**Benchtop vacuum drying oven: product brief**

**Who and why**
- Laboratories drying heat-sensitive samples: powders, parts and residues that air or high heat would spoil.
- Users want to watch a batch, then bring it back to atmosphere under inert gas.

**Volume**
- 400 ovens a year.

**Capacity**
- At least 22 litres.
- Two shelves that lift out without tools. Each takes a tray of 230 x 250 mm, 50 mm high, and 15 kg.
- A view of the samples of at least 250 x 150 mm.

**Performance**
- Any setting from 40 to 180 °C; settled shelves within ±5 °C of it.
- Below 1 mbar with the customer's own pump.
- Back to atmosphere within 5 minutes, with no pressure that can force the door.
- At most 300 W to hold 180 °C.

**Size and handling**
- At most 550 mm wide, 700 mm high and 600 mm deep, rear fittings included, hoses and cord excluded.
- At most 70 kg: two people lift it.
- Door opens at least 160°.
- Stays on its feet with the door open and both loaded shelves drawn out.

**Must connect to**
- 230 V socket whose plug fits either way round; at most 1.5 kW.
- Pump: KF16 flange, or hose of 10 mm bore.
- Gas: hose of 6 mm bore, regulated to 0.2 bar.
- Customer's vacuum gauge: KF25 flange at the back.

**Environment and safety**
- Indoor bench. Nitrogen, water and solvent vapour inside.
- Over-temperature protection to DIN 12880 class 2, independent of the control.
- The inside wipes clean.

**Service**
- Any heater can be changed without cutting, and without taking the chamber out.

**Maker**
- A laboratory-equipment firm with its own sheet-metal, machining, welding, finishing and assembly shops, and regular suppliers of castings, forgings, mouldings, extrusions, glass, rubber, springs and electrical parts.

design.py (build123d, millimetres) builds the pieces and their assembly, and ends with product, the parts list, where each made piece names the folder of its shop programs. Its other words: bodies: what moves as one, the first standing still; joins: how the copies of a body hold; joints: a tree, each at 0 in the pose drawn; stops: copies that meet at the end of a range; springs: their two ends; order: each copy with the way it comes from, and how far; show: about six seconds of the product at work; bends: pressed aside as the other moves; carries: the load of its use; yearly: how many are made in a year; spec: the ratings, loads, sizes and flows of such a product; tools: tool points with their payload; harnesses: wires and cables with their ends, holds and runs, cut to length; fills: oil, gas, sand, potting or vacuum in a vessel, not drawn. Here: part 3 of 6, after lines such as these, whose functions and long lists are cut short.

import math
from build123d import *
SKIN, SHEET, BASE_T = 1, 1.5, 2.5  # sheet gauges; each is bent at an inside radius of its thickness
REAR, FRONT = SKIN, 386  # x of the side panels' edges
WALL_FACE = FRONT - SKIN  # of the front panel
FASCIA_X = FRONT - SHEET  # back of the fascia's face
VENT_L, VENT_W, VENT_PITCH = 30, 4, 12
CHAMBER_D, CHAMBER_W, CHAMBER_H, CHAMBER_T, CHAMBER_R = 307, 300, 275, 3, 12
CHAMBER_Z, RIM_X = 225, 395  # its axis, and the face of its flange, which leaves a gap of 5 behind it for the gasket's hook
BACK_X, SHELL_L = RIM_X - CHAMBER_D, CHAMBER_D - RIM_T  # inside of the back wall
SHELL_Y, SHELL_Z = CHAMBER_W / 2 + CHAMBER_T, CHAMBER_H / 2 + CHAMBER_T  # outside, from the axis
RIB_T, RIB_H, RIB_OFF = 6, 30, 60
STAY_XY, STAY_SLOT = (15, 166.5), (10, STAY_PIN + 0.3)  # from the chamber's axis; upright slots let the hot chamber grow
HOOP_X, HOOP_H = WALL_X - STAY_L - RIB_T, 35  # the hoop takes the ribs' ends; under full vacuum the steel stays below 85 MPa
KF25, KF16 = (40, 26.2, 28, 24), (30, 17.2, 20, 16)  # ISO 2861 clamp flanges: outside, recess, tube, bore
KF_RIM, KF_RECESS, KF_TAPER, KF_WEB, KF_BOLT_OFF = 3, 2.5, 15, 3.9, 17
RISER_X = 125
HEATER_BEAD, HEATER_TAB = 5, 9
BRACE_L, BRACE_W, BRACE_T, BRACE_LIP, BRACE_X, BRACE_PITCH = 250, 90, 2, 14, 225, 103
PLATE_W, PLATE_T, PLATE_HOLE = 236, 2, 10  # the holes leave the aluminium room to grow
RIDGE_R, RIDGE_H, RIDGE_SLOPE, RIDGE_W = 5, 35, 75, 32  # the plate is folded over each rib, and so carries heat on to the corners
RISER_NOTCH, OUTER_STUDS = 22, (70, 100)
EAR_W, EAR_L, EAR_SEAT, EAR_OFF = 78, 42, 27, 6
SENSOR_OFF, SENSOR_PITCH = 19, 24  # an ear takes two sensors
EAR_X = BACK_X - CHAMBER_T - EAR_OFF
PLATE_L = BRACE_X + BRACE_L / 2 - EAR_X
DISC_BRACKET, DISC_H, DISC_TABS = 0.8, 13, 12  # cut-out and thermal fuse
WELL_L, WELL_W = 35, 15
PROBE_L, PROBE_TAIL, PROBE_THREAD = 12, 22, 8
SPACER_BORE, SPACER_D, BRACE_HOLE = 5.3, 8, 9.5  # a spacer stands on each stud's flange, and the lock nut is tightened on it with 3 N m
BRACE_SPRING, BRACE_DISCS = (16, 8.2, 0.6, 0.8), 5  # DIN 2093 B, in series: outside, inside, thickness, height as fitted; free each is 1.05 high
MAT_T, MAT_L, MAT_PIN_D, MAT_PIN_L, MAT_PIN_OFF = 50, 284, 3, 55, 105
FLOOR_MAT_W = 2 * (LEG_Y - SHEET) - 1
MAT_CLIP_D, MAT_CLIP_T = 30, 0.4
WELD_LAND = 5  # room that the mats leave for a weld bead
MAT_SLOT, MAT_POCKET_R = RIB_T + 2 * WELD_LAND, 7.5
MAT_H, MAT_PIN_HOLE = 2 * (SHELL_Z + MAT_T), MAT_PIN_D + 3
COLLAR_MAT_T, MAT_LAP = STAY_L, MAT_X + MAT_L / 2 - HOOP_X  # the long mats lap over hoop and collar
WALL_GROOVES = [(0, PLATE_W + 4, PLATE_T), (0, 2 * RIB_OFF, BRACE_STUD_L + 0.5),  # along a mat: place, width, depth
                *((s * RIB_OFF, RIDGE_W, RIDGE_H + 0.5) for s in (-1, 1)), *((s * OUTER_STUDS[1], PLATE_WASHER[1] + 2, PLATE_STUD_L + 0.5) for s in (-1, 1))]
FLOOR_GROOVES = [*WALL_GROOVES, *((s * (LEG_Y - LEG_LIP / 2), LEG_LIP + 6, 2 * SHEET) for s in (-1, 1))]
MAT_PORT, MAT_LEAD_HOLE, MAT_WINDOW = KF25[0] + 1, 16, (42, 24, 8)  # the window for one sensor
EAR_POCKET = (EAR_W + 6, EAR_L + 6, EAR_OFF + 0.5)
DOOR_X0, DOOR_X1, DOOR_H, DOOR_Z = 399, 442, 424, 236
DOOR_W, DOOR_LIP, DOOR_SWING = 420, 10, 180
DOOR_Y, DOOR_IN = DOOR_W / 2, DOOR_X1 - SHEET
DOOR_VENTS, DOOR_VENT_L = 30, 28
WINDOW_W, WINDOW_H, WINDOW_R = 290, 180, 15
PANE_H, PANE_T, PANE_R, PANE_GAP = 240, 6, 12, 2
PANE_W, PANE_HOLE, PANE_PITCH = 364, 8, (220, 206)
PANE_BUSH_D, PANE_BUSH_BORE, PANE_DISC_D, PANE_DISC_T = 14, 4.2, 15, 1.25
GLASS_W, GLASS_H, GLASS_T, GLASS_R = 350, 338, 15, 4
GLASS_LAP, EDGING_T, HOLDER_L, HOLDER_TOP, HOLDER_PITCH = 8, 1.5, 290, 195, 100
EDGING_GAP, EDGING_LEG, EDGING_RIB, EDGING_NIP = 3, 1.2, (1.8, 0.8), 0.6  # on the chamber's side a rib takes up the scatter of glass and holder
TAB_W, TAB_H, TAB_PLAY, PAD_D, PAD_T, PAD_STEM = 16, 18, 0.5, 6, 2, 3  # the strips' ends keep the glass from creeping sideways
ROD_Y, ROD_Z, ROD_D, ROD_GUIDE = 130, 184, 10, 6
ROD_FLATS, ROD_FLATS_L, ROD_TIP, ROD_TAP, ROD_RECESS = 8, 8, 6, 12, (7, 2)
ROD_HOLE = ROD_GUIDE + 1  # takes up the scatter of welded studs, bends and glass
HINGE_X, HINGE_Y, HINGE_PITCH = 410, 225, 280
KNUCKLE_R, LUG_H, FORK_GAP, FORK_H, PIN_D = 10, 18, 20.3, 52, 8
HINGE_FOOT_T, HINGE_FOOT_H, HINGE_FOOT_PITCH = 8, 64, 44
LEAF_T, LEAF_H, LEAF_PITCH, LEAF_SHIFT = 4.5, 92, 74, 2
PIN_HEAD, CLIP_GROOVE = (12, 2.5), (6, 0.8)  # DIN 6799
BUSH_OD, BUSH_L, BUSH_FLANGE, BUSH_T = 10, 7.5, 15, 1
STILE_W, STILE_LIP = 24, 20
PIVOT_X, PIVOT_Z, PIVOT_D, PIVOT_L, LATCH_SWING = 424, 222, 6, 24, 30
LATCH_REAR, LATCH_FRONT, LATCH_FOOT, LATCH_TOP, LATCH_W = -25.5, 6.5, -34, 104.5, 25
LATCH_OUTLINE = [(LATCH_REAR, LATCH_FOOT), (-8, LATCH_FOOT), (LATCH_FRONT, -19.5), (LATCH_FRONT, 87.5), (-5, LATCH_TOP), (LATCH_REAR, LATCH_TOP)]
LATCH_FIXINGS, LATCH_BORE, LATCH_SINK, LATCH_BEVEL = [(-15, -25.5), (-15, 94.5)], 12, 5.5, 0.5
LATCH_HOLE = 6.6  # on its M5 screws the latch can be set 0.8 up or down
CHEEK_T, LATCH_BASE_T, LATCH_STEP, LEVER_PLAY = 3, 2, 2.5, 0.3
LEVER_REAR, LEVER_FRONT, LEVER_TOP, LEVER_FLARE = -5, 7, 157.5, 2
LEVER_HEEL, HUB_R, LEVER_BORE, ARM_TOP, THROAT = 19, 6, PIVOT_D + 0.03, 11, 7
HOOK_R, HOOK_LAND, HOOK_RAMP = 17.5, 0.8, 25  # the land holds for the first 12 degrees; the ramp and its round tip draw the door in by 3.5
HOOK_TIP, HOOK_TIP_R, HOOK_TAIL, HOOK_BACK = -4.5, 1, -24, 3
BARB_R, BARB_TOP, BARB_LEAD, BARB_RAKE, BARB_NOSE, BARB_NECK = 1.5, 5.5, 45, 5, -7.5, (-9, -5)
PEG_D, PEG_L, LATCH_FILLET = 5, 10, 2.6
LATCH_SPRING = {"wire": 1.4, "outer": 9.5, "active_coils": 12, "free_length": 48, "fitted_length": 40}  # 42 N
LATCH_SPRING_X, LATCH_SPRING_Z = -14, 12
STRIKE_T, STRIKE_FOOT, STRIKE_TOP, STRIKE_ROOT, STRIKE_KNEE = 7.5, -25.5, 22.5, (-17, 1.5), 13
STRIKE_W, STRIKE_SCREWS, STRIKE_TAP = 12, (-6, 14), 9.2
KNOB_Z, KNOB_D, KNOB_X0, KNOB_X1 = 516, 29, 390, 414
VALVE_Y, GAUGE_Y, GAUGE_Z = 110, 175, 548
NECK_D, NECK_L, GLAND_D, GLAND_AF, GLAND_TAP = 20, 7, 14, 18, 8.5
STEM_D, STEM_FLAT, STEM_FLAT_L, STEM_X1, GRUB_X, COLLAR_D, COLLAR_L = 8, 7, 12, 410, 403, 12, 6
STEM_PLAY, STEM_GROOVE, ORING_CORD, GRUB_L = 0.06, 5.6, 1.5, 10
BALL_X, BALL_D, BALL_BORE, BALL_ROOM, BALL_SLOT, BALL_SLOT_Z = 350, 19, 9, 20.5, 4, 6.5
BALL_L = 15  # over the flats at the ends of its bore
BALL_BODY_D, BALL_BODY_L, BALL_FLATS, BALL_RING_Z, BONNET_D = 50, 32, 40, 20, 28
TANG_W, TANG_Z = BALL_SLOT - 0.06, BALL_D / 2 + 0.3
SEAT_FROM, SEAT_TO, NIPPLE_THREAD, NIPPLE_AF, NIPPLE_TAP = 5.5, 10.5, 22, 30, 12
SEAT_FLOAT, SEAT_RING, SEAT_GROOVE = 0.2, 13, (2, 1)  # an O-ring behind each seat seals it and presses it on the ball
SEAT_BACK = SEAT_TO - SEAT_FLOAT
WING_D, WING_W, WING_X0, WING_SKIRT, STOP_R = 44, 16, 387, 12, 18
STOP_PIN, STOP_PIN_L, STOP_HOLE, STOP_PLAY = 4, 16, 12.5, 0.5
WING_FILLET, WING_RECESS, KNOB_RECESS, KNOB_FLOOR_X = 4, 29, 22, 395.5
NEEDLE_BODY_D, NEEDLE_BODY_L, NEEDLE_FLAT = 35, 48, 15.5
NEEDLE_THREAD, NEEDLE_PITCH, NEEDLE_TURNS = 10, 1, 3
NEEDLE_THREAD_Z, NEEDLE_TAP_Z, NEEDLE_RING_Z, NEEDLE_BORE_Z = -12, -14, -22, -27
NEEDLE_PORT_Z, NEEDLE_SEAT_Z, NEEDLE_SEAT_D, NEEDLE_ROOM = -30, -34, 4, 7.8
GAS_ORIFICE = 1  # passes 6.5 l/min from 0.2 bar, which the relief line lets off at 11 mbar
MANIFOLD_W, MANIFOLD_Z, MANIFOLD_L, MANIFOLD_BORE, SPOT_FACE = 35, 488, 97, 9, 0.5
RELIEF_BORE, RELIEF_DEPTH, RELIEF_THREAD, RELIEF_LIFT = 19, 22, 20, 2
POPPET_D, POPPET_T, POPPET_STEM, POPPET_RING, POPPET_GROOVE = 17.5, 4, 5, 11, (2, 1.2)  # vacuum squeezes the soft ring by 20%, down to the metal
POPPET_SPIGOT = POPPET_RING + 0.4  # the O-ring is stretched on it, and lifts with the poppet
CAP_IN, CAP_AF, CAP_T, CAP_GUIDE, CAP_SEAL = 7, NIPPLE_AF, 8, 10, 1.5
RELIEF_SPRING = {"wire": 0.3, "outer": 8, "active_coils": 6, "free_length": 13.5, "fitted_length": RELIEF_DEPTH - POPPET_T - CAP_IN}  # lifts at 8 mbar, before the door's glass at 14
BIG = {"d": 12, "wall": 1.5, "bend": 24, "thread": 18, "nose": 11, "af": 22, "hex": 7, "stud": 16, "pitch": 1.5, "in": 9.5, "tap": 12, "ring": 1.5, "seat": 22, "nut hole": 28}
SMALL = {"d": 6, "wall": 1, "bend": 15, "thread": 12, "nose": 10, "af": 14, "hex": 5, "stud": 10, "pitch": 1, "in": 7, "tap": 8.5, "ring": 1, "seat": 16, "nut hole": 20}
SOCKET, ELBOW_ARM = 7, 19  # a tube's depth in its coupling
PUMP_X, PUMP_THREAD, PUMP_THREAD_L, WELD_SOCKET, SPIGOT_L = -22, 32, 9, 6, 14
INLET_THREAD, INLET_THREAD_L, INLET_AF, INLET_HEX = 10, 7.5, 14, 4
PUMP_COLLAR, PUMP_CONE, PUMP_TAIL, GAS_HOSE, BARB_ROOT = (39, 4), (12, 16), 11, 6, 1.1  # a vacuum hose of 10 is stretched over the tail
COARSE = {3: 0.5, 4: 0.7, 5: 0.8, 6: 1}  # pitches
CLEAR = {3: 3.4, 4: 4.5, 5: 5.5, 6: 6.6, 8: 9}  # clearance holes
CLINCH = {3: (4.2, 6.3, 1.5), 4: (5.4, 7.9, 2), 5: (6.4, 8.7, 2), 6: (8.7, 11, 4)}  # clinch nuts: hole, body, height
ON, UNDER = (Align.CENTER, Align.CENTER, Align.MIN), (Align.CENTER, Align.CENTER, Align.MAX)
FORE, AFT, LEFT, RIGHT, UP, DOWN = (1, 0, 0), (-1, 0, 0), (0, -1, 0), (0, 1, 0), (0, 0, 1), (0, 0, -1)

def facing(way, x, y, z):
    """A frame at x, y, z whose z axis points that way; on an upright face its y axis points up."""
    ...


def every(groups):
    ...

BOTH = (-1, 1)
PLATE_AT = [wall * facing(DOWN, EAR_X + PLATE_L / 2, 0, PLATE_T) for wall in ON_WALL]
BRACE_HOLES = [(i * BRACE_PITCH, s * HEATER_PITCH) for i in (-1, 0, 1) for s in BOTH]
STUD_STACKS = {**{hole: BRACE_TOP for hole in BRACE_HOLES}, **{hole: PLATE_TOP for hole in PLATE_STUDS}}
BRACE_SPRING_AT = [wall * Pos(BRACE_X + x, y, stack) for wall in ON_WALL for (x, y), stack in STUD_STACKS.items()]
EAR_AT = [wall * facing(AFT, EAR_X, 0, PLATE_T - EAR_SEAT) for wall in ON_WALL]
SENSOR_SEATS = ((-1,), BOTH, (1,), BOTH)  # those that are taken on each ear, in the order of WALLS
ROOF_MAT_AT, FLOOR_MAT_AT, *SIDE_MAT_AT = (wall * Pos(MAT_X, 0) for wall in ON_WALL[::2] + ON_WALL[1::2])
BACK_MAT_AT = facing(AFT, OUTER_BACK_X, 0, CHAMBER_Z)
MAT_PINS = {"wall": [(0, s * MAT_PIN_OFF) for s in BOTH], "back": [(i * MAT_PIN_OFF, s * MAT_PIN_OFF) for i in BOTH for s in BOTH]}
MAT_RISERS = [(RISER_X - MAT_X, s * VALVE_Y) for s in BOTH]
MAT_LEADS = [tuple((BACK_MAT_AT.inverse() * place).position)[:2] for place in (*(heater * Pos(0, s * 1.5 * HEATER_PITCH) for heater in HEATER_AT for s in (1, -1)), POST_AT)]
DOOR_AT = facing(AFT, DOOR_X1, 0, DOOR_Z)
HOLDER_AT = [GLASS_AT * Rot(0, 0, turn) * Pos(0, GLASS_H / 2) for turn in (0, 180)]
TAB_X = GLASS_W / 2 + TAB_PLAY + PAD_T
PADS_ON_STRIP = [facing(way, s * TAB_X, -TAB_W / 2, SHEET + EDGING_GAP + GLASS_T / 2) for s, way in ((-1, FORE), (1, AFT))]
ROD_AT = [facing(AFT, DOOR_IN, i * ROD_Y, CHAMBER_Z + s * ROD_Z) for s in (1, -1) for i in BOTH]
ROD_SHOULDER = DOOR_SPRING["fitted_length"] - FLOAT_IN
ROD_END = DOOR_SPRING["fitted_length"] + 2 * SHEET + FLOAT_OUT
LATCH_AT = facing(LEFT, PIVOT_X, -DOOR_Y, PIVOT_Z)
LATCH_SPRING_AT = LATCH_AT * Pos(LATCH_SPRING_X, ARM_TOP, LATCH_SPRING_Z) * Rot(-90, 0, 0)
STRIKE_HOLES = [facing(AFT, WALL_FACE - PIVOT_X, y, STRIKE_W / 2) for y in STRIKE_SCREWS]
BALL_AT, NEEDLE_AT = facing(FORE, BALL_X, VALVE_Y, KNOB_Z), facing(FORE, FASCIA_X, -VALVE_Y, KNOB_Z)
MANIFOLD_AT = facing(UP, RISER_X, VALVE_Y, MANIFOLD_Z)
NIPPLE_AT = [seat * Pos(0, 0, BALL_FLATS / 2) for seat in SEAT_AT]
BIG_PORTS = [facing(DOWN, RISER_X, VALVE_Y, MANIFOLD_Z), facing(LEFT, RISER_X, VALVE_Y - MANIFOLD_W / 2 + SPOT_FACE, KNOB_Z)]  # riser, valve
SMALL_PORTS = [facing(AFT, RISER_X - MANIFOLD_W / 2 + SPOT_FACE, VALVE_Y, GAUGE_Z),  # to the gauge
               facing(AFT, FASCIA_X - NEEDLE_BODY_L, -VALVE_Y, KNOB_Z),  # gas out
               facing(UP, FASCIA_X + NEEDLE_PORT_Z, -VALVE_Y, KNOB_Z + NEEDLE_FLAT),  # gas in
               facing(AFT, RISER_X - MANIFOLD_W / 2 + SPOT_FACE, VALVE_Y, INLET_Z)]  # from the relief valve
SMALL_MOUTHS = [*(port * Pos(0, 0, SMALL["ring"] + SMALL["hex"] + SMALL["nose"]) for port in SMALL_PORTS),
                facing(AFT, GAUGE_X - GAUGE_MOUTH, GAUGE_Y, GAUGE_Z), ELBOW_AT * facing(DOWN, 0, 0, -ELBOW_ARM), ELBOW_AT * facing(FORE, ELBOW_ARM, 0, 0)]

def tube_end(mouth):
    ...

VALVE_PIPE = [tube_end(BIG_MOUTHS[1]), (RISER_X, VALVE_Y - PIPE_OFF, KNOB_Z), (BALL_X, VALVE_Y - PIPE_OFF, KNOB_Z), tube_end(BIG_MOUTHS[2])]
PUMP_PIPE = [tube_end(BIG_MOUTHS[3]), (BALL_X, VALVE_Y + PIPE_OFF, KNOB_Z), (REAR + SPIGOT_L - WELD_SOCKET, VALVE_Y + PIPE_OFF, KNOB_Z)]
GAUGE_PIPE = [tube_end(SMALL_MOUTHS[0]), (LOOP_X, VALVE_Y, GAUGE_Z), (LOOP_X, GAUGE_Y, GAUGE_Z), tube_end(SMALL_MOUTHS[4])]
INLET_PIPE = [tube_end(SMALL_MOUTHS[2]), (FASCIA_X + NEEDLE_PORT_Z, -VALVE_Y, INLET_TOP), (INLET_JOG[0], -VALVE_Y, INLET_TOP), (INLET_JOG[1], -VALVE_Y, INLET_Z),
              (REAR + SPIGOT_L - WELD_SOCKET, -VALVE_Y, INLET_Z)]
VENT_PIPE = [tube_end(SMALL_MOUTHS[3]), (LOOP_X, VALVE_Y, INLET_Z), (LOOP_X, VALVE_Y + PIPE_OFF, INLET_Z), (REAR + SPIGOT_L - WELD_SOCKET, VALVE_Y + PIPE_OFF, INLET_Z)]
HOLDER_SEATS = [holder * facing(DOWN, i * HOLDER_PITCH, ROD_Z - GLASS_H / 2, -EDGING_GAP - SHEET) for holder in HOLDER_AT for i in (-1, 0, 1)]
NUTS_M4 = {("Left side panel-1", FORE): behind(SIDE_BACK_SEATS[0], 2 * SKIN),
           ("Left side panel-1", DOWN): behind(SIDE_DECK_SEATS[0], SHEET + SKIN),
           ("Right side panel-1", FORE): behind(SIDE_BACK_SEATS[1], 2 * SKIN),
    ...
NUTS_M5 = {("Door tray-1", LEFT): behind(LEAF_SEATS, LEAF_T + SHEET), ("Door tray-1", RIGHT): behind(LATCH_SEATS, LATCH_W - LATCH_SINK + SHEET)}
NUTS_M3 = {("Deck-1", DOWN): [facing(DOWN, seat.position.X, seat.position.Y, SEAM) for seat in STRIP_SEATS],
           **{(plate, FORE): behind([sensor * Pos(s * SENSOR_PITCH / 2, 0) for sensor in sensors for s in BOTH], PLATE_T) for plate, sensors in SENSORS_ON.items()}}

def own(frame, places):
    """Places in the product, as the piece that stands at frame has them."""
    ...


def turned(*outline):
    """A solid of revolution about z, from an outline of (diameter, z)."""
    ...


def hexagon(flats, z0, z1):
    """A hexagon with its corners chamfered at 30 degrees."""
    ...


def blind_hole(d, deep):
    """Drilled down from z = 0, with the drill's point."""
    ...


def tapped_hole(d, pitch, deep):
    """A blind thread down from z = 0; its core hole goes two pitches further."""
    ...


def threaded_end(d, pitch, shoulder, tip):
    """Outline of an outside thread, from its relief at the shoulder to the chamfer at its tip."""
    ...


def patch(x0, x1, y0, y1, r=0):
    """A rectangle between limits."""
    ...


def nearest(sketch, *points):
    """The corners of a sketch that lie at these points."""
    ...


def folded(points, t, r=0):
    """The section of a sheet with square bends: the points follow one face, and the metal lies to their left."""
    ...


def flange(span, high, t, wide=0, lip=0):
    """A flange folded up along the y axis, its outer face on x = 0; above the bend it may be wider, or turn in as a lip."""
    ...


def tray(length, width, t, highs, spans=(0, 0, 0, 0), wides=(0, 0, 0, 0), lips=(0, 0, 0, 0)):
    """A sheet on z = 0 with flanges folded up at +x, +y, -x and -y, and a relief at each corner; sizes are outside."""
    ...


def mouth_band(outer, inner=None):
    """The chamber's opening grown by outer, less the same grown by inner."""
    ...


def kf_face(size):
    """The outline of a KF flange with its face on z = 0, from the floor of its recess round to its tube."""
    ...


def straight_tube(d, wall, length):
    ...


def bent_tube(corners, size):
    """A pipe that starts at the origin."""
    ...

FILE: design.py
def plate_section():
    """Seen along the plate: its outer face is y = 0, and the wall lies at y = PLATE_T."""
    slope, outer, foot = math.radians(RIDGE_SLOPE), RIDGE_R + PLATE_T, PLATE_T
    flank = (RIDGE_H - PLATE_T - (outer + foot) * (1 - math.cos(slope))) / math.sin(slope)
    half = flank * math.cos(slope) + (outer + foot) * math.sin(slope)
    with BuildSketch() as section:
        with BuildLine():
            for y in (0, PLATE_T):
                middle = Line((0, y), (RIB_OFF - half, y))
                inner_foot = JernArc(middle @ 1, middle % 1, foot + y, -RIDGE_SLOPE)
                rising = Line(inner_foot @ 1, inner_foot @ 1 + (inner_foot % 1) * flank)
                crest = JernArc(rising @ 1, rising % 1, outer - y, 2 * RIDGE_SLOPE)
                falling = Line(crest @ 1, crest @ 1 + (crest % 1) * flank)
                outer_foot = JernArc(falling @ 1, falling % 1, foot + y, -RIDGE_SLOPE)
                Line(outer_foot @ 1, (PLATE_W / 2, y))
            for x in (0, PLATE_W / 2):
                Line((x, 0), (x, PLATE_T))
        make_face()
        mirror(about=Plane.YZ)
    return section.sketch


def make_heat_plate():
    """Spreads a heater's heat over the whole wall. Its ear lies behind the chamber, and takes the wall's sensors."""
    with BuildPart() as plate:
        with BuildSketch(Plane.YZ.offset(PLATE_L / 2)):
            add(plate_section())
        extrude(amount=EAR_X + PLATE_L - BACK_X, dir=AFT)
        extrude(patch(2 * PLATE_T - PLATE_L / 2, 0, -EAR_W / 2, EAR_W / 2), amount=PLATE_T)
        with Locations(Pos(-PLATE_L / 2, 0) * Rot(0, 0, 180)):
            add(flange(EAR_W, EAR_L, PLATE_T))
        with Locations(own(PLATE_AT[0], BRACE_SPRING_AT[:len(STUD_STACKS)] + [ROOF_MAT_AT * Pos(pin) for pin in MAT_PINS["wall"]])):
            Hole(PLATE_HOLE / 2)
        with Locations(own(PLATE_AT[1], NUTS_M3["Heat plate-2", FORE])):
            Hole(CLINCH[3][0] / 2)
        with BuildSketch():  # on the roof, the risers stand in these notches
            with Locations([(RISER_X - PLATE_AT[0].position.X, s * PLATE_W / 2) for s in BOTH]):
                SlotCenterToCenter(PLATE_W - 2 * VALVE_Y, RISER_NOTCH, rotation=90)
        extrude(amount=PLATE_T, mode=Mode.SUBTRACT)
    return plate.part


def make_probe_well():
    with BuildPart() as well:
        Box(WELL_L, WELL_W, WELL_W, align=ON)
        Hole(PROBE_THREAD / 2)  # M8 x 1
        with GridLocations(SENSOR_PITCH, 0, 2, 1):
            Hole(CLEAR[3] / 2)
    return well.part


def make_heater_brace():
    """Disc springs press it on the heater, and so heater and plate on the wall; it bears 70 MPa, half of its yield at 300 C."""
    with BuildPart() as brace:
        add(tray(BRACE_L, BRACE_W, BRACE_T, (0, BRACE_LIP, 0, BRACE_LIP)))
        with Locations(BRACE_HOLES):
            Hole(BRACE_HOLE / 2)  # takes up the scatter of the welded studs
    return brace.part


def make_brace_spring():
    """A stack of discs that face each other in turn; it stands on a wide rim, and ends in a narrow one."""
    (outside, inside, thick, high), land = BRACE_SPRING, 0.6
    disc = turned((outside - land, 0), (outside, 0), (outside, thick), (inside + land, high), (inside, high), (inside, high - thick))
    with BuildPart() as stack:  # drawn as one piece
        with Locations([Pos(0, 0, (k + k % 2) * high) * Rot(180 * (k % 2), 0, 0) for k in range(BRACE_DISCS)]):
            add(disc)
    return stack.part


def grooved_mat(width, grooves):
    with BuildPart() as mat:
        Box(MAT_L, width, MAT_T, align=ON)
        for y, wide, deep in grooves:
            with Locations((0, y)):
                Box(MAT_L, wide, deep, align=ON, mode=Mode.SUBTRACT)
        with Locations(((MAT_L - MAT_LAP) / 2, 0)):
            Box(MAT_LAP, width, HOOP_H, align=ON, mode=Mode.SUBTRACT)
        with Locations(MAT_PINS["wall"]):
            Hole(MAT_PIN_HOLE / 2)
    return mat.part


def make_side_mat():
    return grooved_mat(MAT_H, WALL_GROOVES)


def make_floor_mat():
    return grooved_mat(FLOOR_MAT_W, FLOOR_GROOVES)


def make_roof_mat():
    with BuildPart() as mat:
        add(grooved_mat(2 * SHELL_Y, WALL_GROOVES))
        for riser, size in zip(MAT_RISERS, (SMALL, BIG)):
            with Locations(riser):
                Hole(size["nut hole"] / 2)
    return mat.part


def make_collar_mat():
    """Half of the frame that keeps the hoop's heat from the front panel."""
    x, y = STAY_XY
    with BuildPart() as mat:
        with BuildSketch():
            Rectangle(2 * (SHELL_Y + HOOP_H), 2 * (SHELL_Z + HOOP_H))
            add(mouth_band(CHAMBER_T), mode=Mode.SUBTRACT)
            add(patch(-MAT_SLOT, x + MAT_SLOT / 2 + 2, y - MAT_SLOT / 2, y + 2 * MAT_SLOT, MAT_POCKET_R), mode=Mode.SUBTRACT)  # for the stay
            split(bisect_by=Plane.YZ)
        extrude(amount=COLLAR_MAT_T)
        extrude(mouth_band(CHAMBER_T + WELD_LAND), amount=WELD_LAND, mode=Mode.SUBTRACT)
        Box(2 * WELD_LAND, 4 * SHELL_Z, WELD_LAND, align=ON, mode=Mode.SUBTRACT)  # over the seams between the hoop's halves
    return mat.part


def back_mat_pockets():
    """The sketch and the depth of each kind."""
    wide, long, deep = EAR_POCKET
    with BuildSketch() as ribs:
        with GridLocations(2 * RIB_OFF, 0, 2, 1):
            RectangleRounded(MAT_SLOT, CHAMBER_H + MAT_SLOT, MAT_POCKET_R)
    with BuildSketch() as ears:
        with Locations(own(BACK_MAT_AT, [ear * Pos(0, EAR_SEAT - EAR_L / 2, -EAR_OFF) for ear in EAR_AT])):
            RectangleRounded(wide, long, MAT_POCKET_R)
    with BuildSketch() as windows:
        for ear, seats in zip(EAR_AT, SENSOR_SEATS):
            with Locations(own(BACK_MAT_AT, [ear * Pos((seats[0] + seats[-1]) * SENSOR_OFF / 2, 0, -EAR_OFF)])):
                RectangleRounded(MAT_WINDOW[0] + (seats[-1] - seats[0]) * SENSOR_OFF, *MAT_WINDOW[1:])
    return {"slots for the ribs": (ribs.sketch, RIB_H), "pockets for the ears": (ears.sketch, deep), "windows for the sensors": (windows.sketch, MAT_T)}


def make_back_mat():
    pockets = back_mat_pockets()
    with BuildPart() as mat:
        with BuildSketch():
            Rectangle(2 * (SHELL_Y + MAT_T), MAT_H)
            chamfer(vertices().group_by(Axis.Y)[0], 15)
            Circle(MAT_PORT / 2, mode=Mode.SUBTRACT)
        extrude(amount=MAT_T)
        for sketch, deep in pockets.values():
            extrude(sketch, amount=deep, mode=Mode.SUBTRACT)
        with Locations(MAT_LEADS):
            Hole(MAT_LEAD_HOLE / 2)
        with Locations(MAT_PINS["back"]):
            Hole(MAT_PIN_HOLE / 2)
    return mat.part


def make_mat_pin():
    return turned((0, 0), (MAT_PIN_D + 2, 0), (MAT_PIN_D + 2, 1), (MAT_PIN_D, 1), (MAT_PIN_D, MAT_PIN_L - 2), (1, MAT_PIN_L), (0, MAT_PIN_L))


def make_mat_clip():
    """Four tongues grip the pin; with the side panel or the hatch off, it is prised off to reach a heater."""
    with BuildPart() as clip:
        add(make_washer(MAT_PIN_D, MAT_CLIP_D, MAT_CLIP_T))
        with PolarLocations(3, 4):
            Box(6, 0.6, 2, mode=Mode.SUBTRACT)
    return clip.part


def make_cut_out():
    """A half-inch ceramic disc thermostat: cap on z = 0, bracket, body and two 6.3 tabs."""
    with BuildPart() as switch:
        with BuildSketch():
            Circle(9.7)
            SlotOverall(SENSOR_PITCH + 8, 8)
            with GridLocations(SENSOR_PITCH, 0, 2, 1):
                Circle(CLEAR[3] / 2, mode=Mode.SUBTRACT)
        extrude(amount=DISC_BRACKET)
        Cylinder(8.1, 4.5, align=ON)
        Cylinder(7.5, DISC_H, align=ON)
        Box(1.6, 13, DISC_H + 1.5, align=ON)
        with Locations([(s * DISC_TABS / 2, 0, DISC_H) for s in BOTH]):
            Box(0.8, 6.3, HEATER_TAB, align=ON)
    return switch.part


def make_probe():
    with BuildPart() as probe:
        add(turned((0, -PROBE_L), (PROBE_THREAD - 1, -PROBE_L), (PROBE_THREAD, 0.5 - PROBE_L), (PROBE_THREAD, 0), (6, 0), (6, 12), (5, 12), (5, PROBE_TAIL), (0, PROBE_TAIL)))
        add(hexagon(10, 0, 6))
    return probe.part


# ================================================================ door
def make_door_tray():
    deep = DOOR_X1 - DOOR_X0
    with BuildPart() as door:
        add(tray(DOOR_W, DOOR_H, SHEET, (deep,) * 4, wides=(0, DOOR_W) * 2, lips=(DOOR_LIP, 0) * 2))
        with BuildSketch():
            with Locations((0, CHAMBER_Z - DOOR_Z)):
                RectangleRounded(WINDOW_W, WINDOW_H, WINDOW_R)
        extrude(amount=SHEET, mode=Mode.SUBTRACT)
        with BuildSketch(Plane.XZ):  # air rises between the panes through slots in both flanges
            with Locations((0, deep - 5 - DOOR_VENT_L / 2)):
                with GridLocations(VENT_PITCH, 0, DOOR_VENTS, 1):
                    SlotOverall(DOOR_VENT_L, VENT_W, rotation=90)
        extrude(amount=DOOR_H, both=True, mode=Mode.SUBTRACT)
        for nuts, m in ((NUTS_M4["Door tray-1", AFT], 4), (every(NUTS_M5), 5)):
            with Locations(own(DOOR_AT, nuts)):
                Cylinder(CLINCH[m][0] / 2, 4, mode=Mode.SUBTRACT)
    return door.part


def make_door_stile():
    """Ties the hinge edge to the door's top and bottom, against sag."""
    return tray(STILE_W, DOOR_H - 2 * SHEET, SHEET, (0, STILE_LIP) * 2)


def make_outer_pane():
    with BuildPart() as pane:
        with BuildSketch():
            RectangleRounded(PANE_W, PANE_H, PANE_R)
        extrude(amount=PANE_T)
        chamfer(pane.edges().filter_by(Plane.XY), 0.5)
        with GridLocations(*PANE_PITCH, 2, 2):
            Hole(PANE_HOLE / 2)
    return pane.part


def make_pane_bush():
    with BuildPart() as bush:
        Cylinder(PANE_BUSH_D / 2, PANE_GAP, align=UNDER)
        Cylinder(PANE_HOLE / 2 - 0.3, PANE_T - 0.2, align=ON)
        Hole(PANE_BUSH_BORE / 2)
    return bush.part


def make_inner_glass():
    with BuildPart() as glass:
        with BuildSketch():
            RectangleRounded(GLASS_W, GLASS_H, GLASS_R)
        extrude(amount=GLASS_T)
        chamfer(glass.edges().filter_by(Plane.XY), 1)
    return glass.part


def make_glass_edging():
    """A silicone U on the glass's edge, which is y = 0; the glass's inner face is z = 0."""
    (root, tip), middle, crest = EDGING_RIB, -GLASS_LAP / 2, -EDGING_GAP - EDGING_NIP
    with BuildPart() as edging:
        with BuildSketch(Plane.YZ) as section:
            add(patch(-GLASS_LAP, EDGING_T, -EDGING_LEG, GLASS_T + EDGING_T))
            fillet(section.vertices().group_by(Axis.X)[-1], SHEET)
            add(patch(-GLASS_LAP, 0, 0.2, GLASS_T - 0.2), mode=Mode.SUBTRACT)  # drawn free: it grips the glass
            Polygon((middle - tip / 2, crest), (middle + tip / 2, crest), (middle + root / 2, -EDGING_LEG), (middle - root / 2, -EDGING_LEG), align=None)  # the strip squeezes this rib
        extrude(amount=HOLDER_L / 2, both=True)
    return edging.part


def make_glass_holder():
    with BuildPart() as holder:
        with BuildSketch(Plane.YZ):
            add(folded([(-GLASS_LAP, GLASS_T + EDGING_T), (EDGING_T, GLASS_T + EDGING_T), (EDGING_T, -EDGING_GAP), (HOLDER_TOP - GLASS_H / 2, -EDGING_GAP)], SHEET))
        extrude(amount=HOLDER_L / 2, both=True)
        for seats, d in ((HOLDER_SEATS[:3], CLINCH[4][0]), (ROD_AT[:2], ROD_HOLE)):
            with Locations(own(HOLDER_AT[0], seats)):
                Hole(d / 2)
    return holder.part


def make_holder_strip():
    end = TAB_X - SHEET
    with BuildPart() as strip:
        with BuildSketch() as outline:
            add(patch(0, end, -GLASS_LAP, HOLDER_TOP - GLASS_H / 2))
            chamfer(nearest(outline, (end, HOLDER_TOP - GLASS_H / 2)), TAB_W)
            add(patch(end - 10, end, -TAB_W, 0))
        extrude(amount=SHEET)
        with Locations((TAB_X + SHEET, -TAB_W / 2)):
            add(flange(TAB_W, TAB_H, SHEET))
        mirror(about=Plane.YZ)
        with Locations(PADS_ON_STRIP):
            Hole(PAD_STEM / 2)
        for seats, d in ((HOLDER_SEATS[:3], CLEAR[4]), (ROD_AT[:2], ROD_HOLE)):
            with Locations(own(HOLDER_AT[0], seats)):
                Hole(d / 2)
    return strip.part


def make_glass_pad():
    return turned((0, PAD_T), (PAD_D - 1, PAD_T), (PAD_D, PAD_T - 0.5), (PAD_D, 0), (PAD_STEM, 0), (PAD_STEM, -SHEET), (PAD_STEM + 1.2, -SHEET), (PAD_STEM - 0.6, -2 * SHEET), (0, -2 * SHEET))


def make_spring_rod():
    """Screwed on an M5 stud of the door; the holder rides between the shoulder and an M4 nut."""
    with BuildPart() as rod:
        add(turned((0, 0), (ROD_D, 0), (ROD_D, ROD_SHOULDER), (ROD_GUIDE, ROD_SHOULDER), (ROD_GUIDE, ROD_END), *threaded_end(4, COARSE[4], ROD_END, ROD_END + ROD_TIP), (0, ROD_END + ROD_TIP)))
        with Locations(facing(DOWN, 0, 0, 0)):
            add(tapped_hole(5, COARSE[5], ROD_TAP), mode=Mode.SUBTRACT)
            Cylinder(ROD_RECESS[0] / 2, ROD_RECESS[1], align=UNDER, mode=Mode.SUBTRACT)  # takes the stud's flange
        with Locations([(0, s * (ROD_FLATS + ROD_D) / 2, ROD_SHOULDER) for s in BOTH]):  # flats for a spanner
            Box(ROD_D, ROD_D, ROD_FLATS_L, align=UNDER, mode=Mode.SUBTRACT)
    return rod.part


def make_hinge_foot():
    back = WALL_FACE - HINGE_X
    with BuildPart() as foot:
        with BuildSketch():
            Circle(KNUCKLE_R)
            add(patch(back, 0, -KNUCKLE_R, KNUCKLE_R))
        extrude(amount=LUG_H / 2, both=True)
        with BuildSketch(Plane.YZ.offset(back)):
            RectangleRounded(2 * KNUCKLE_R, HINGE_FOOT_H, 3)
            with GridLocations(0, HINGE_FOOT_PITCH, 1, 2):
                Circle(CLEAR[6] / 2, mode=Mode.SUBTRACT)
        extrude(amount=HINGE_FOOT_T)
        Hole(BUSH_OD / 2)
    return foot.part

def make_hinge_leaf():
    back = DOOR_Y - HINGE_Y
    with BuildPart() as leaf:
        with BuildSketch():
            Circle(KNUCKLE_R)
            add(patch(-KNUCKLE_R, KNUCKLE_R, back, 0))
        extrude(amount=FORK_H / 2, both=True)
        Box(4 * KNUCKLE_R, 4 * KNUCKLE_R, FORK_GAP, mode=Mode.SUBTRACT)
        with BuildSketch(Plane.XZ.offset(-back)):
            RectangleRounded(2 * KNUCKLE_R, LEAF_H, 3)
            with GridLocations(0, LEAF_PITCH, 1, 2):
                SlotCenterToCenter(LEAF_SHIFT, CLEAR[5], mode=Mode.SUBTRACT)  # sets the door's distance from the gasket
        extrude(amount=-LEAF_T)
        Hole(PIN_D / 2)
    return leaf.part


def make_hinge_pin():
    (head, high), (root, wide), groove = PIN_HEAD, CLIP_GROOVE, FORK_H + 0.2
    with BuildPart() as pin:
        Cylinder(head / 2, high, align=ON)
        chamfer(pin.edges().group_by(Axis.Z)[-1], 0.5)
        Cylinder((PIN_D - 0.05) / 2, groove + 3.5, align=UNDER)
        chamfer(pin.edges().group_by(Axis.Z)[0], 0.5)
        with Locations((0, 0, -groove - wide)):
            add(make_washer(root, PIN_D, wide), mode=Mode.SUBTRACT)
    return pin.part


def make_hinge_bush():
    return turned((PIN_D, BUSH_T), (BUSH_FLANGE, BUSH_T), (BUSH_FLANGE, 0), (BUSH_OD, 0), (BUSH_OD, BUSH_T - BUSH_L + 0.8), (BUSH_OD - 0.9, BUSH_T - BUSH_L), (PIN_D, BUSH_T - BUSH_L))


# ================================================================ latch
def latch_outline():
    with BuildSketch() as outline:
        Polygon(*LATCH_OUTLINE, align=None)
        fillet(nearest(outline, *LATCH_OUTLINE[1:5]), 2)
    return outline.sketch


def make_latch_cover():
    """The white block: a cheek, with a boss at each end and a seat for the spring. The upper boss stops the lever, the lower one its heel."""
    seat = ARM_TOP + LATCH_SPRING["fitted_length"]
    inner = LATCH_REAR + LATCH_BASE_T + 0.5
    with BuildPart() as cover:
        with BuildSketch(Plane.XY.offset(LATCH_BASE_T)):
            add(latch_outline())
        extrude(amount=LATCH_W - LATCH_BASE_T)
        chamfer(cover.edges().group_by(Axis.Z)[-1], LATCH_BEVEL)
        with BuildSketch(Plane.XY.offset(LATCH_BASE_T)):
            add(patch(LATCH_REAR, LATCH_FRONT, BARB_NECK[0] - 3, LATCH_FIXINGS[1][1] - 9))
            add(patch(-HUB_R, LATCH_FRONT + 10, -LEVER_HEEL - 3, 0, LATCH_FILLET))
            add(patch(2.5, LATCH_FRONT, LATCH_FOOT, 0))
            add(patch(LEVER_REAR, LATCH_FRONT, 0, LATCH_TOP))
            add(patch(LATCH_REAR - 10, inner, LATCH_FOOT + 2, LATCH_TOP - 2, 3))
            add(patch(inner, LEVER_REAR - 0.5, seat - 1.5, seat + 8), mode=Mode.SUBTRACT)
            with Locations((LATCH_SPRING_X, seat - LATCH_FILLET)):
                SlotCenterToCenter(LATCH_SPRING["outer"], 2 * LATCH_FILLET)
        extrude(amount=LATCH_W - CHEEK_T - LATCH_BASE_T, mode=Mode.SUBTRACT)
        with BuildSketch(Plane.XY.offset(LATCH_BASE_T)):  # clears the bends of the base
            add(patch(LATCH_REAR - 10, inner + LATCH_BASE_T, LATCH_FOOT + 2, LATCH_TOP - 2, 3))
        extrude(amount=LATCH_STEP, mode=Mode.SUBTRACT)
        with Locations([(x, y, LATCH_W) for x, y in LATCH_FIXINGS]):
            CounterBoreHole(LATCH_HOLE / 2, LATCH_BORE / 2, LATCH_SINK)
        Cylinder(PIVOT_D / 2, PIVOT_L, align=ON, mode=Mode.SUBTRACT)
    return cover.part


def make_latch_base():
    """The dark chassis: it lies on the door's edge, and its two tabs close the block's back above and below the strike."""
    with BuildPart() as base:
        with BuildSketch():
            add(latch_outline())
            add(patch(LATCH_REAR, LATCH_REAR + 2 * LATCH_BASE_T, LATCH_FOOT, LATCH_TOP), mode=Mode.SUBTRACT)
            with Locations(LATCH_FIXINGS):
                SlotOverall(LATCH_HOLE, CLEAR[5], rotation=90, mode=Mode.SUBTRACT)
        extrude(amount=LATCH_BASE_T)
        for y0, y1 in ((LATCH_FOOT + 5, -14), (8, LATCH_TOP - 5)):
            with Locations(Pos(LATCH_REAR, (y0 + y1) / 2) * Rot(0, 0, 180)):
                add(flange(y1 - y0, LATCH_W - CHEEK_T - 0.5, LATCH_BASE_T))
        Hole(PIVOT_D / 2 + 0.1)
    return base.part


def on_hook(y, inside=0):
    """The hook's land is an arc about the pivot, so the door's pull can't open the latch."""
    return (-math.sqrt((HOOK_R - inside) ** 2 - y ** 2), y)


def make_latch_lever():
    swing, land = math.radians(LATCH_SWING), on_hook(HOOK_LAND)
    tip = (land[0] - (HOOK_LAND - HOOK_TIP) * math.tan(math.radians(HOOK_RAMP)), HOOK_TIP)
    lead_in = (HOOK_TAIL, HOOK_TIP + (tip[0] - HOOK_TAIL) * math.tan(math.radians(BARB_LEAD)))
    flare, crest, top = (LEVER_REAR, LEVER_TOP - 24), (LEVER_REAR - LEVER_FLARE, LEVER_TOP), (LEVER_FRONT, LEVER_TOP)
    hub = (-HUB_R * math.cos(swing), -HUB_R * math.sin(swing))
    heel = (hub[0] + (LEVER_HEEL + hub[1]) * math.tan(swing), -LEVER_HEEL)  # its back lands flat on the stop
    with BuildPart() as lever:
        with BuildSketch(Plane.XY.offset(LATCH_BASE_T + LEVER_PLAY)) as profile:
            with BuildLine():
                Polyline(crest, top, (LEVER_FRONT, -LEVER_HEEL), heel, hub)
                RadiusArc(hub, (-HUB_R, 0), HUB_R)
                Polyline((-HUB_R, 0), (-HUB_R, THROAT), on_hook(THROAT))
                RadiusArc(land, on_hook(THROAT), HOOK_R)
                Polyline(land, tip, lead_in, (HOOK_TAIL, HOOK_BACK), (LATCH_SPRING_X - PEG_D, ARM_TOP), (LEVER_REAR, ARM_TOP), flare)
                TangentArc(flare, crest, tangent=(0, 1))
            make_face()
            fillet(nearest(profile, (-HUB_R, THROAT), on_hook(THROAT), (LEVER_REAR, ARM_TOP)), LATCH_FILLET)
            fillet(nearest(profile, crest, top, lead_in), 1.5)
            fillet(nearest(profile, tip), HOOK_TIP_R)
        extrude(amount=LATCH_W - CHEEK_T - LATCH_BASE_T - 2 * LEVER_PLAY, dir=UP)
        Hole(LEVER_BORE / 2)
        with Locations(own(LATCH_AT, [LATCH_SPRING_AT])):
            Cylinder(PEG_D / 2, ARM_TOP, align=UNDER, mode=Mode.SUBTRACT)
    return lever.part


def make_strike():
    """Its foot lies on the front panel; the nose reaches into the latch, where the barb's ramp lifts the hook and its round crest holds it."""
    foot, (under, neck) = WALL_FACE - PIVOT_X, BARB_NECK
    face, knee, lead, rake = foot + STRIKE_T, foot + STRIKE_KNEE, math.radians(BARB_LEAD), math.radians(BARB_RAKE)
    x, y = on_hook(BARB_TOP - BARB_R, BARB_R)
    half = (math.pi / 2 - lead - rake) / 2  # of the angle between the ramp and the undercut back
    crest = (x - BARB_R / math.sin(half) * math.sin(rake + half), y + BARB_R / math.sin(half) * math.cos(rake + half))
    nose = (BARB_NOSE, crest[1] - (BARB_NOSE - crest[0]) * math.tan(lead))
    throat, (low, high) = [(crest[0] + (crest[1] - neck) * math.tan(rake), neck), (knee + 2, neck)], ((face, root) for root in STRIKE_ROOT)
    with BuildPart() as strike:
        with BuildSketch() as profile:
            Polygon(*throat, (knee, 0), high, (face, STRIKE_TOP), (foot, STRIKE_TOP), (foot, STRIKE_FOOT), (face, STRIKE_FOOT), low, (knee, under),
                    (BARB_NOSE, under), nose, crest, align=None)
            fillet(nearest(profile, low, (knee, under), high), 3)
            fillet(nearest(profile, *throat), LATCH_FILLET)
            fillet(nearest(profile, crest), BARB_R)
        extrude(amount=STRIKE_W, dir=UP)
        with Locations(STRIKE_HOLES):
            add(tapped_hole(5, COARSE[5], STRIKE_TAP), mode=Mode.SUBTRACT)
    return strike.part


def make_screw_cap():
    return turned((0, 0.8), (LATCH_BORE - 2, 0.8), (LATCH_BORE + 0.6, 0.3), (LATCH_BORE + 0.6, 0), (LATCH_BORE + 0.1, 0), (LATCH_BORE + 0.1, -3), (LATCH_BORE - 0.5, -4), (LATCH_BORE - 2, -4), (LATCH_BORE - 2, -0.5), (0, -0.5))


# ================================================================ valves
def valve_neck(z, floor):
    """Outline of the neck that passes the fascia, from its shoulder at z to the floor of its core hole: M20 x 1 outside, M14 x 1 inside."""
    mouth = z + NECK_L
    return [(NECK_D, z), (NECK_D, mouth - 0.8), (NECK_D - 1.6, mouth), (GLAND_D, mouth), (GLAND_D, mouth - GLAND_TAP), (GLAND_D - 1, mouth - GLAND_TAP), (GLAND_D - 1, floor)]


def ring_groove(z):
    """Outline of the groove for a stem's O-ring, going forward."""
    return [(STEM_D - STEM_PLAY, z - 1), (STEM_GROOVE, z - 1), (STEM_GROOVE, z + 1), (STEM_D - STEM_PLAY, z + 1)]


def stem_flat(tip):
    """What is milled off a stem for the knob's set screw."""
    with BuildPart() as chip:
        with Locations((0, STEM_D / 2 - STEM_FLAT - 2, tip)):
            Box(STEM_D, 4, STEM_FLAT_L, align=UNDER)
    return chip.part


def tube_socket(size):
    """The 24 degree cone and the socket of an ISO 8434-1 coupling, with its mouth on z = 0."""
    d = size["d"]
    return turned((0, 0), (d + 2.3, 0), (d + 0.1, -5), (d + 0.1, -SOCKET), (0, -SOCKET))


def make_ball_valve_body():
    half, shoulder = BALL_BODY_L / 2, FASCIA_X - BALL_X
    floor = shoulder - COLLAR_L
    with BuildPart() as body:
        add(turned((0, -half), (BALL_BODY_D - 2, -half), (BALL_BODY_D, 1 - half), (BALL_BODY_D, half - 1), (BALL_BODY_D - 2, half), (BONNET_D, half), (BONNET_D, shoulder),
                   *valve_neck(shoulder, floor), (STEM_D + 1, floor), (STEM_D, floor - 1.5), (STEM_D, 0), (0, 0)))
        Box(BALL_FLATS, BALL_BODY_D, 100, mode=Mode.INTERSECT)
        with Locations(own(BALL_AT, NIPPLE_AT)):
            CounterBoreHole(BALL_ROOM / 2, NIPPLE_THREAD / 2, NIPPLE_TAP)  # M22 x 1.5
    return body.part


def make_valve_ball():
    """Drawn shut: the bore lies across the flow, and the slot lets the ball float toward a seat."""
    with BuildPart() as ball:
        Sphere(BALL_D / 2, rotation=(90, 0, 0))
        Box(2 * BALL_D, BALL_L, 2 * BALL_D, mode=Mode.INTERSECT)
        Cylinder(BALL_BORE / 2, BALL_D, rotation=(90, 0, 0), mode=Mode.SUBTRACT)
        with Locations((0, 0, BALL_SLOT_Z)):
            Box(BALL_D, BALL_SLOT, BALL_D, align=ON, mode=Mode.SUBTRACT)
    return ball.part


def make_ball_seat():
    wide, deep = SEAT_GROOVE
    with BuildPart() as seat:
        with BuildSketch(Plane.XZ):
            add(patch(BALL_BORE / 2, BALL_ROOM / 2 - 0.03, SEAT_FROM, SEAT_BACK))
            Circle(BALL_D / 2, mode=Mode.SUBTRACT)
            add(patch(SEAT_RING / 2, SEAT_RING / 2 + wide, SEAT_BACK - deep, SEAT_BACK), mode=Mode.SUBTRACT)
        revolve(axis=Axis.Z)
    return seat.part


def make_seat_nipple():
    top, nose = BIG["ring"] + BIG["hex"], SEAT_TO - BALL_FLATS / 2
    mouth = top + BIG["nose"]
    with BuildPart() as nipple:
        add(hexagon(NIPPLE_AF, BIG["ring"], top))
        add(turned((0, top), (NIPPLE_THREAD, top), (NIPPLE_THREAD, 0.5), *threaded_end(NIPPLE_THREAD, 1.5, 0.5, nose), (0, nose)))  # its collar centres the copper ring
        add(turned((0, top), *threaded_end(BIG["thread"], 1.5, top, mouth), (0, mouth)))
        Hole(BALL_BORE / 2)
        with Locations((0, 0, mouth)):
            add(tube_socket(BIG), mode=Mode.SUBTRACT)
    return nipple.part


def make_ball_stem():
    d, shoulder, tip, foot = STEM_D - STEM_PLAY, FASCIA_X - BALL_X, STEM_X1 - BALL_X, BALL_SLOT_Z + 0.3
    with BuildPart() as stem:
        add(turned((0, foot), (d, foot), *ring_groove(BALL_RING_Z), (d, shoulder - COLLAR_L), (COLLAR_D, shoulder - COLLAR_L), (COLLAR_D, shoulder - 0.1), (d, shoulder - 0.1),
                   (d, tip - 0.5), (d - 1, tip), (0, tip)))
        with Locations([(0, s * (TANG_W + STEM_D) / 2, TANG_Z) for s in BOTH]):
            Box(STEM_D, STEM_D, STEM_D, align=UNDER, mode=Mode.SUBTRACT)
        add(stem_flat(tip), mode=Mode.SUBTRACT)
    return stem.part


def make_stem_gland():
    with BuildPart() as gland:
        add(hexagon(GLAND_AF, NECK_L, NECK_L + 3))
        add(turned((0, NECK_L), *threaded_end(GLAND_D, 1, NECK_L, 0), (0, 0)))
        Hole(STEM_D / 2)
    return gland.part


def knob_bores(back, recess):
    """The room in a knob whose back lies at x = back: for the gland, the stem and an M4 set screw."""
    floor, end = KNOB_FLOOR_X - back, STEM_X1 + 1 - back
    with BuildPart() as room:
        add(turned((0, 0), (recess, 0), (recess, floor), (STEM_D, floor), (STEM_D, end), (0, end)))
        with Locations(facing(LEFT, 0, 0, GRUB_X - back)):
            Cylinder(4 / 2, WING_D, align=ON)
    return room.part


def make_vacuum_knob():
    high = KNOB_X1 + 2 - WING_X0
    with BuildPart() as knob:
        Cylinder(WING_D / 2, high, align=ON)
        fillet(knob.edges().group_by(Axis.Z)[-1], 4)
        with BuildSketch(Plane.XZ):  # leaves a wing, upright when shut
            add(patch(WING_W / 2, WING_D, WING_SKIRT, 2 * high, WING_FILLET))
            mirror(about=Plane.YZ)
        extrude(amount=WING_D, both=True, mode=Mode.SUBTRACT)
        add(knob_bores(WING_X0, WING_RECESS), mode=Mode.SUBTRACT)
        with Locations(facing(DOWN, 0, STOP_R, 0)):
            add(blind_hole(STOP_PIN, STOP_HOLE), mode=Mode.SUBTRACT)
    return knob.part


def make_gas_knob():
    with BuildPart() as knob:
        Cylinder(KNOB_D / 2, KNOB_X1 - KNOB_X0, align=ON)
        fillet(knob.edges().group_by(Axis.Z)[-1], 1.5)
        add(knob_bores(KNOB_X0, KNOB_RECESS), mode=Mode.SUBTRACT)
    return knob.part


def make_gas_valve_body():
    rear, floor, core = -NEEDLE_BODY_L, NECK_L - GLAND_TAP - 2, NEEDLE_THREAD - NEEDLE_PITCH
    outlet, inlet = own(NEEDLE_AT, SMALL_PORTS[1:3])
    with BuildPart() as body:
        add(turned((NEEDLE_SEAT_D, rear), (NEEDLE_BODY_D - 2, rear), (NEEDLE_BODY_D, rear + 1), (NEEDLE_BODY_D, 0), *valve_neck(0, floor),
                   (NEEDLE_THREAD, floor), (NEEDLE_THREAD, NEEDLE_TAP_Z), (core, NEEDLE_TAP_Z), (core, NEEDLE_TAP_Z - 2), (STEM_D, NEEDLE_TAP_Z - 3.5),  # the cone leads the O-ring in
                   (STEM_D, NEEDLE_BORE_Z), (NEEDLE_ROOM, NEEDLE_BORE_Z), (NEEDLE_ROOM, NEEDLE_SEAT_Z), (NEEDLE_SEAT_D, NEEDLE_SEAT_Z)))
        with Locations(outlet):
            add(tapped_hole(SMALL["stud"], SMALL["pitch"], SMALL["tap"]), mode=Mode.SUBTRACT)
        with Locations(inlet):
            Box(2 * NEEDLE_BODY_L, NEEDLE_BODY_D, 5, align=ON, mode=Mode.SUBTRACT)
            CounterBoreHole((SMALL["stud"] - SMALL["pitch"]) / 2, SMALL["stud"] / 2, SMALL["tap"], SMALL["tap"] + 2 * SMALL["pitch"])
            Cylinder(GAS_ORIFICE / 2, NEEDLE_FLAT, align=UNDER, mode=Mode.SUBTRACT)
    return body.part


def make_gas_needle():
    d, tip, stop, piston = STEM_D - STEM_PLAY, STEM_X1 - FASCIA_X, -NEEDLE_PITCH * NEEDLE_TURNS, NEEDLE_BORE_Z + 1.5
    with BuildPart() as needle:
        add(turned((0, NEEDLE_SEAT_Z - 3), (NEEDLE_SEAT_D - 1.5, NEEDLE_SEAT_Z - 3), (NEEDLE_SEAT_D + 1, NEEDLE_SEAT_Z + 2), (NEEDLE_SEAT_D + 1, piston), (d, piston), *ring_groove(NEEDLE_RING_Z),
                   (d, NEEDLE_THREAD_Z - 1), (NEEDLE_THREAD, NEEDLE_THREAD_Z), (NEEDLE_THREAD, stop), (d, stop), (d, tip - 0.5), (d - 1, tip), (0, tip)))
        add(stem_flat(tip), mode=Mode.SUBTRACT)
    return needle.part


def make_manifold():
    riser, valve, gauge, vent = own(MANIFOLD_AT, BIG_PORTS + SMALL_PORTS[::3])
    with BuildPart() as block:
        Box(MANIFOLD_W, MANIFOLD_W, MANIFOLD_L, align=ON)
        Hole(MANIFOLD_BORE / 2)
        with Locations(riser):
            add(tapped_hole(BIG["stud"], BIG["pitch"], BIG["tap"]), mode=Mode.SUBTRACT)
        for port, size in ((valve, BIG), (gauge, SMALL), (vent, SMALL)):
            with Locations(port):
                Cylinder(size["seat"] / 2, SPOT_FACE, align=ON, mode=Mode.SUBTRACT)
                Cylinder(size["stud"] / 2, size["tap"], align=UNDER, mode=Mode.SUBTRACT)
                add(blind_hole(size["stud"] - size["pitch"], MANIFOLD_W / 2), mode=Mode.SUBTRACT)
        with Locations((0, 0, MANIFOLD_L)):
            CounterBoreHole(RELIEF_BORE / 2, RELIEF_THREAD / 2, CAP_IN + 2, RELIEF_DEPTH)  # M20 x 1; the lapped floor is the relief valve's seat
    return block.part


def make_relief_poppet():
    (wide, deep), stop, tip = POPPET_GROOVE, RELIEF_DEPTH - CAP_IN - RELIEF_LIFT, RELIEF_DEPTH
    with BuildPart() as poppet:
        Cylinder(POPPET_D / 2, POPPET_T, align=ON)
        Cylinder(RELIEF_SPRING["outer"] / 2 - 0.7, stop, align=ON)  # guides the spring, and limits the lift
        Cylinder(POPPET_STEM / 2 - 0.05, tip, align=ON)
        chamfer(poppet.edges().group_by(Axis.Z)[-1], 0.5)
        add(make_washer(POPPET_SPIGOT, POPPET_SPIGOT + 2 * wide, deep), mode=Mode.SUBTRACT)
    return poppet.part


def make_relief_cap():
    with BuildPart() as cap:
        add(hexagon(CAP_AF, CAP_SEAL, CAP_T))
        add(turned((0, CAP_SEAL), (RELIEF_THREAD, CAP_SEAL), (RELIEF_THREAD, 0.5), *threaded_end(RELIEF_THREAD, 1, 0.5, -CAP_IN), (0, -CAP_IN)))  # its collar centres the copper ring
        with Locations(facing(DOWN, 0, 0, -CAP_IN)):
            add(blind_hole(POPPET_STEM, CAP_GUIDE), mode=Mode.SUBTRACT)
    return cap.part


def hose_tail(hose, root, first):
    """Outline of a tail with three teeth, from its root round to its bore."""
    step, outline = hose * 0.6, [(hose, root)]
    for z in (first, first + step, first + 2 * step):
        outline += [(hose, z), (hose + 1.5, z), (hose + 1.5, z + 0.5), (hose, z + step - BARB_ROOT)]
    return outline[:-1] + [(hose - 0.4, first + 3 * step), (hose - 2, first + 3 * step)]


def make_pump_flange():
    """KF16 on a bulkhead thread M32 x 1.5, with a socket for the pipe behind its collar."""
    wall = REAR - PUMP_X
    end, bore, socket = wall + SPIGOT_L, BIG["d"] - 2 * BIG["wall"], BIG["d"] + 0.1
    with BuildPart() as body:
        add(turned((0, KF_RECESS), *kf_face(KF16), (KF16[2], wall), (0, wall)))
        add(turned((0, wall), *threaded_end(PUMP_THREAD, 1.5, wall, wall - PUMP_THREAD_L), (0, wall - PUMP_THREAD_L)))
        with Locations((0, 0, wall)):
            Cylinder(PUMP_COLLAR[0] / 2, PUMP_COLLAR[1], align=ON)
            Cylinder(BIG["d"] / 2 + 2, SPIGOT_L, align=ON)
        add(turned((0, 0), (KF16[3], 0), (KF16[3], PUMP_CONE[0]), (bore, PUMP_CONE[1]), (0, PUMP_CONE[1])), mode=Mode.SUBTRACT)
        with Locations((0, 0, end)):
            CounterBoreHole(bore / 2, socket / 2, WELD_SOCKET)
    return body.part


def make_pump_nozzle():
    return turned((PUMP_TAIL - 2, KF_RECESS), *kf_face(KF16), (KF16[2], 8), *hose_tail(PUMP_TAIL, 8, 12))  # KF16


def make_gas_nozzle():
    with BuildPart() as nozzle:
        add(hexagon(INLET_AF, -INLET_HEX, 0))
        Cylinder(SMALL["d"] / 2 + 1.5, SPIGOT_L, align=UNDER)
        add(turned((GAS_HOSE - 2, 0), *threaded_end(INLET_THREAD, 1, 0, INLET_THREAD_L), *hose_tail(GAS_HOSE, INLET_THREAD_L, INLET_THREAD_L + 2)))
        with Locations(facing(DOWN, 0, 0, -SPIGOT_L)):
            CounterBoreHole(GAS_HOSE / 2 - 1, SMALL["d"] / 2 + 0.05, WELD_SOCKET)
    return nozzle.part


def make_valve_pipe():
    return bent_tube(VALVE_PIPE, BIG)


def make_pump_pipe():
    return bent_tube(PUMP_PIPE, BIG)


def make_gauge_pipe():
    return bent_tube(GAUGE_PIPE, SMALL)


def make_inlet_pipe():
    return bent_tube(INLET_PIPE, SMALL)


def make_gas_pipe():
    return straight_tube(SMALL["d"], SMALL["wall"], tube_end(SMALL_MOUTHS[1])[0] - tube_end(SMALL_MOUTHS[6])[0])


def make_vent_pipe():
    """Leads what the relief valve lets off out at the back, away from the electrics. Its bends give as the hot chamber lifts the manifold."""
    return bent_tube(VENT_PIPE, SMALL)
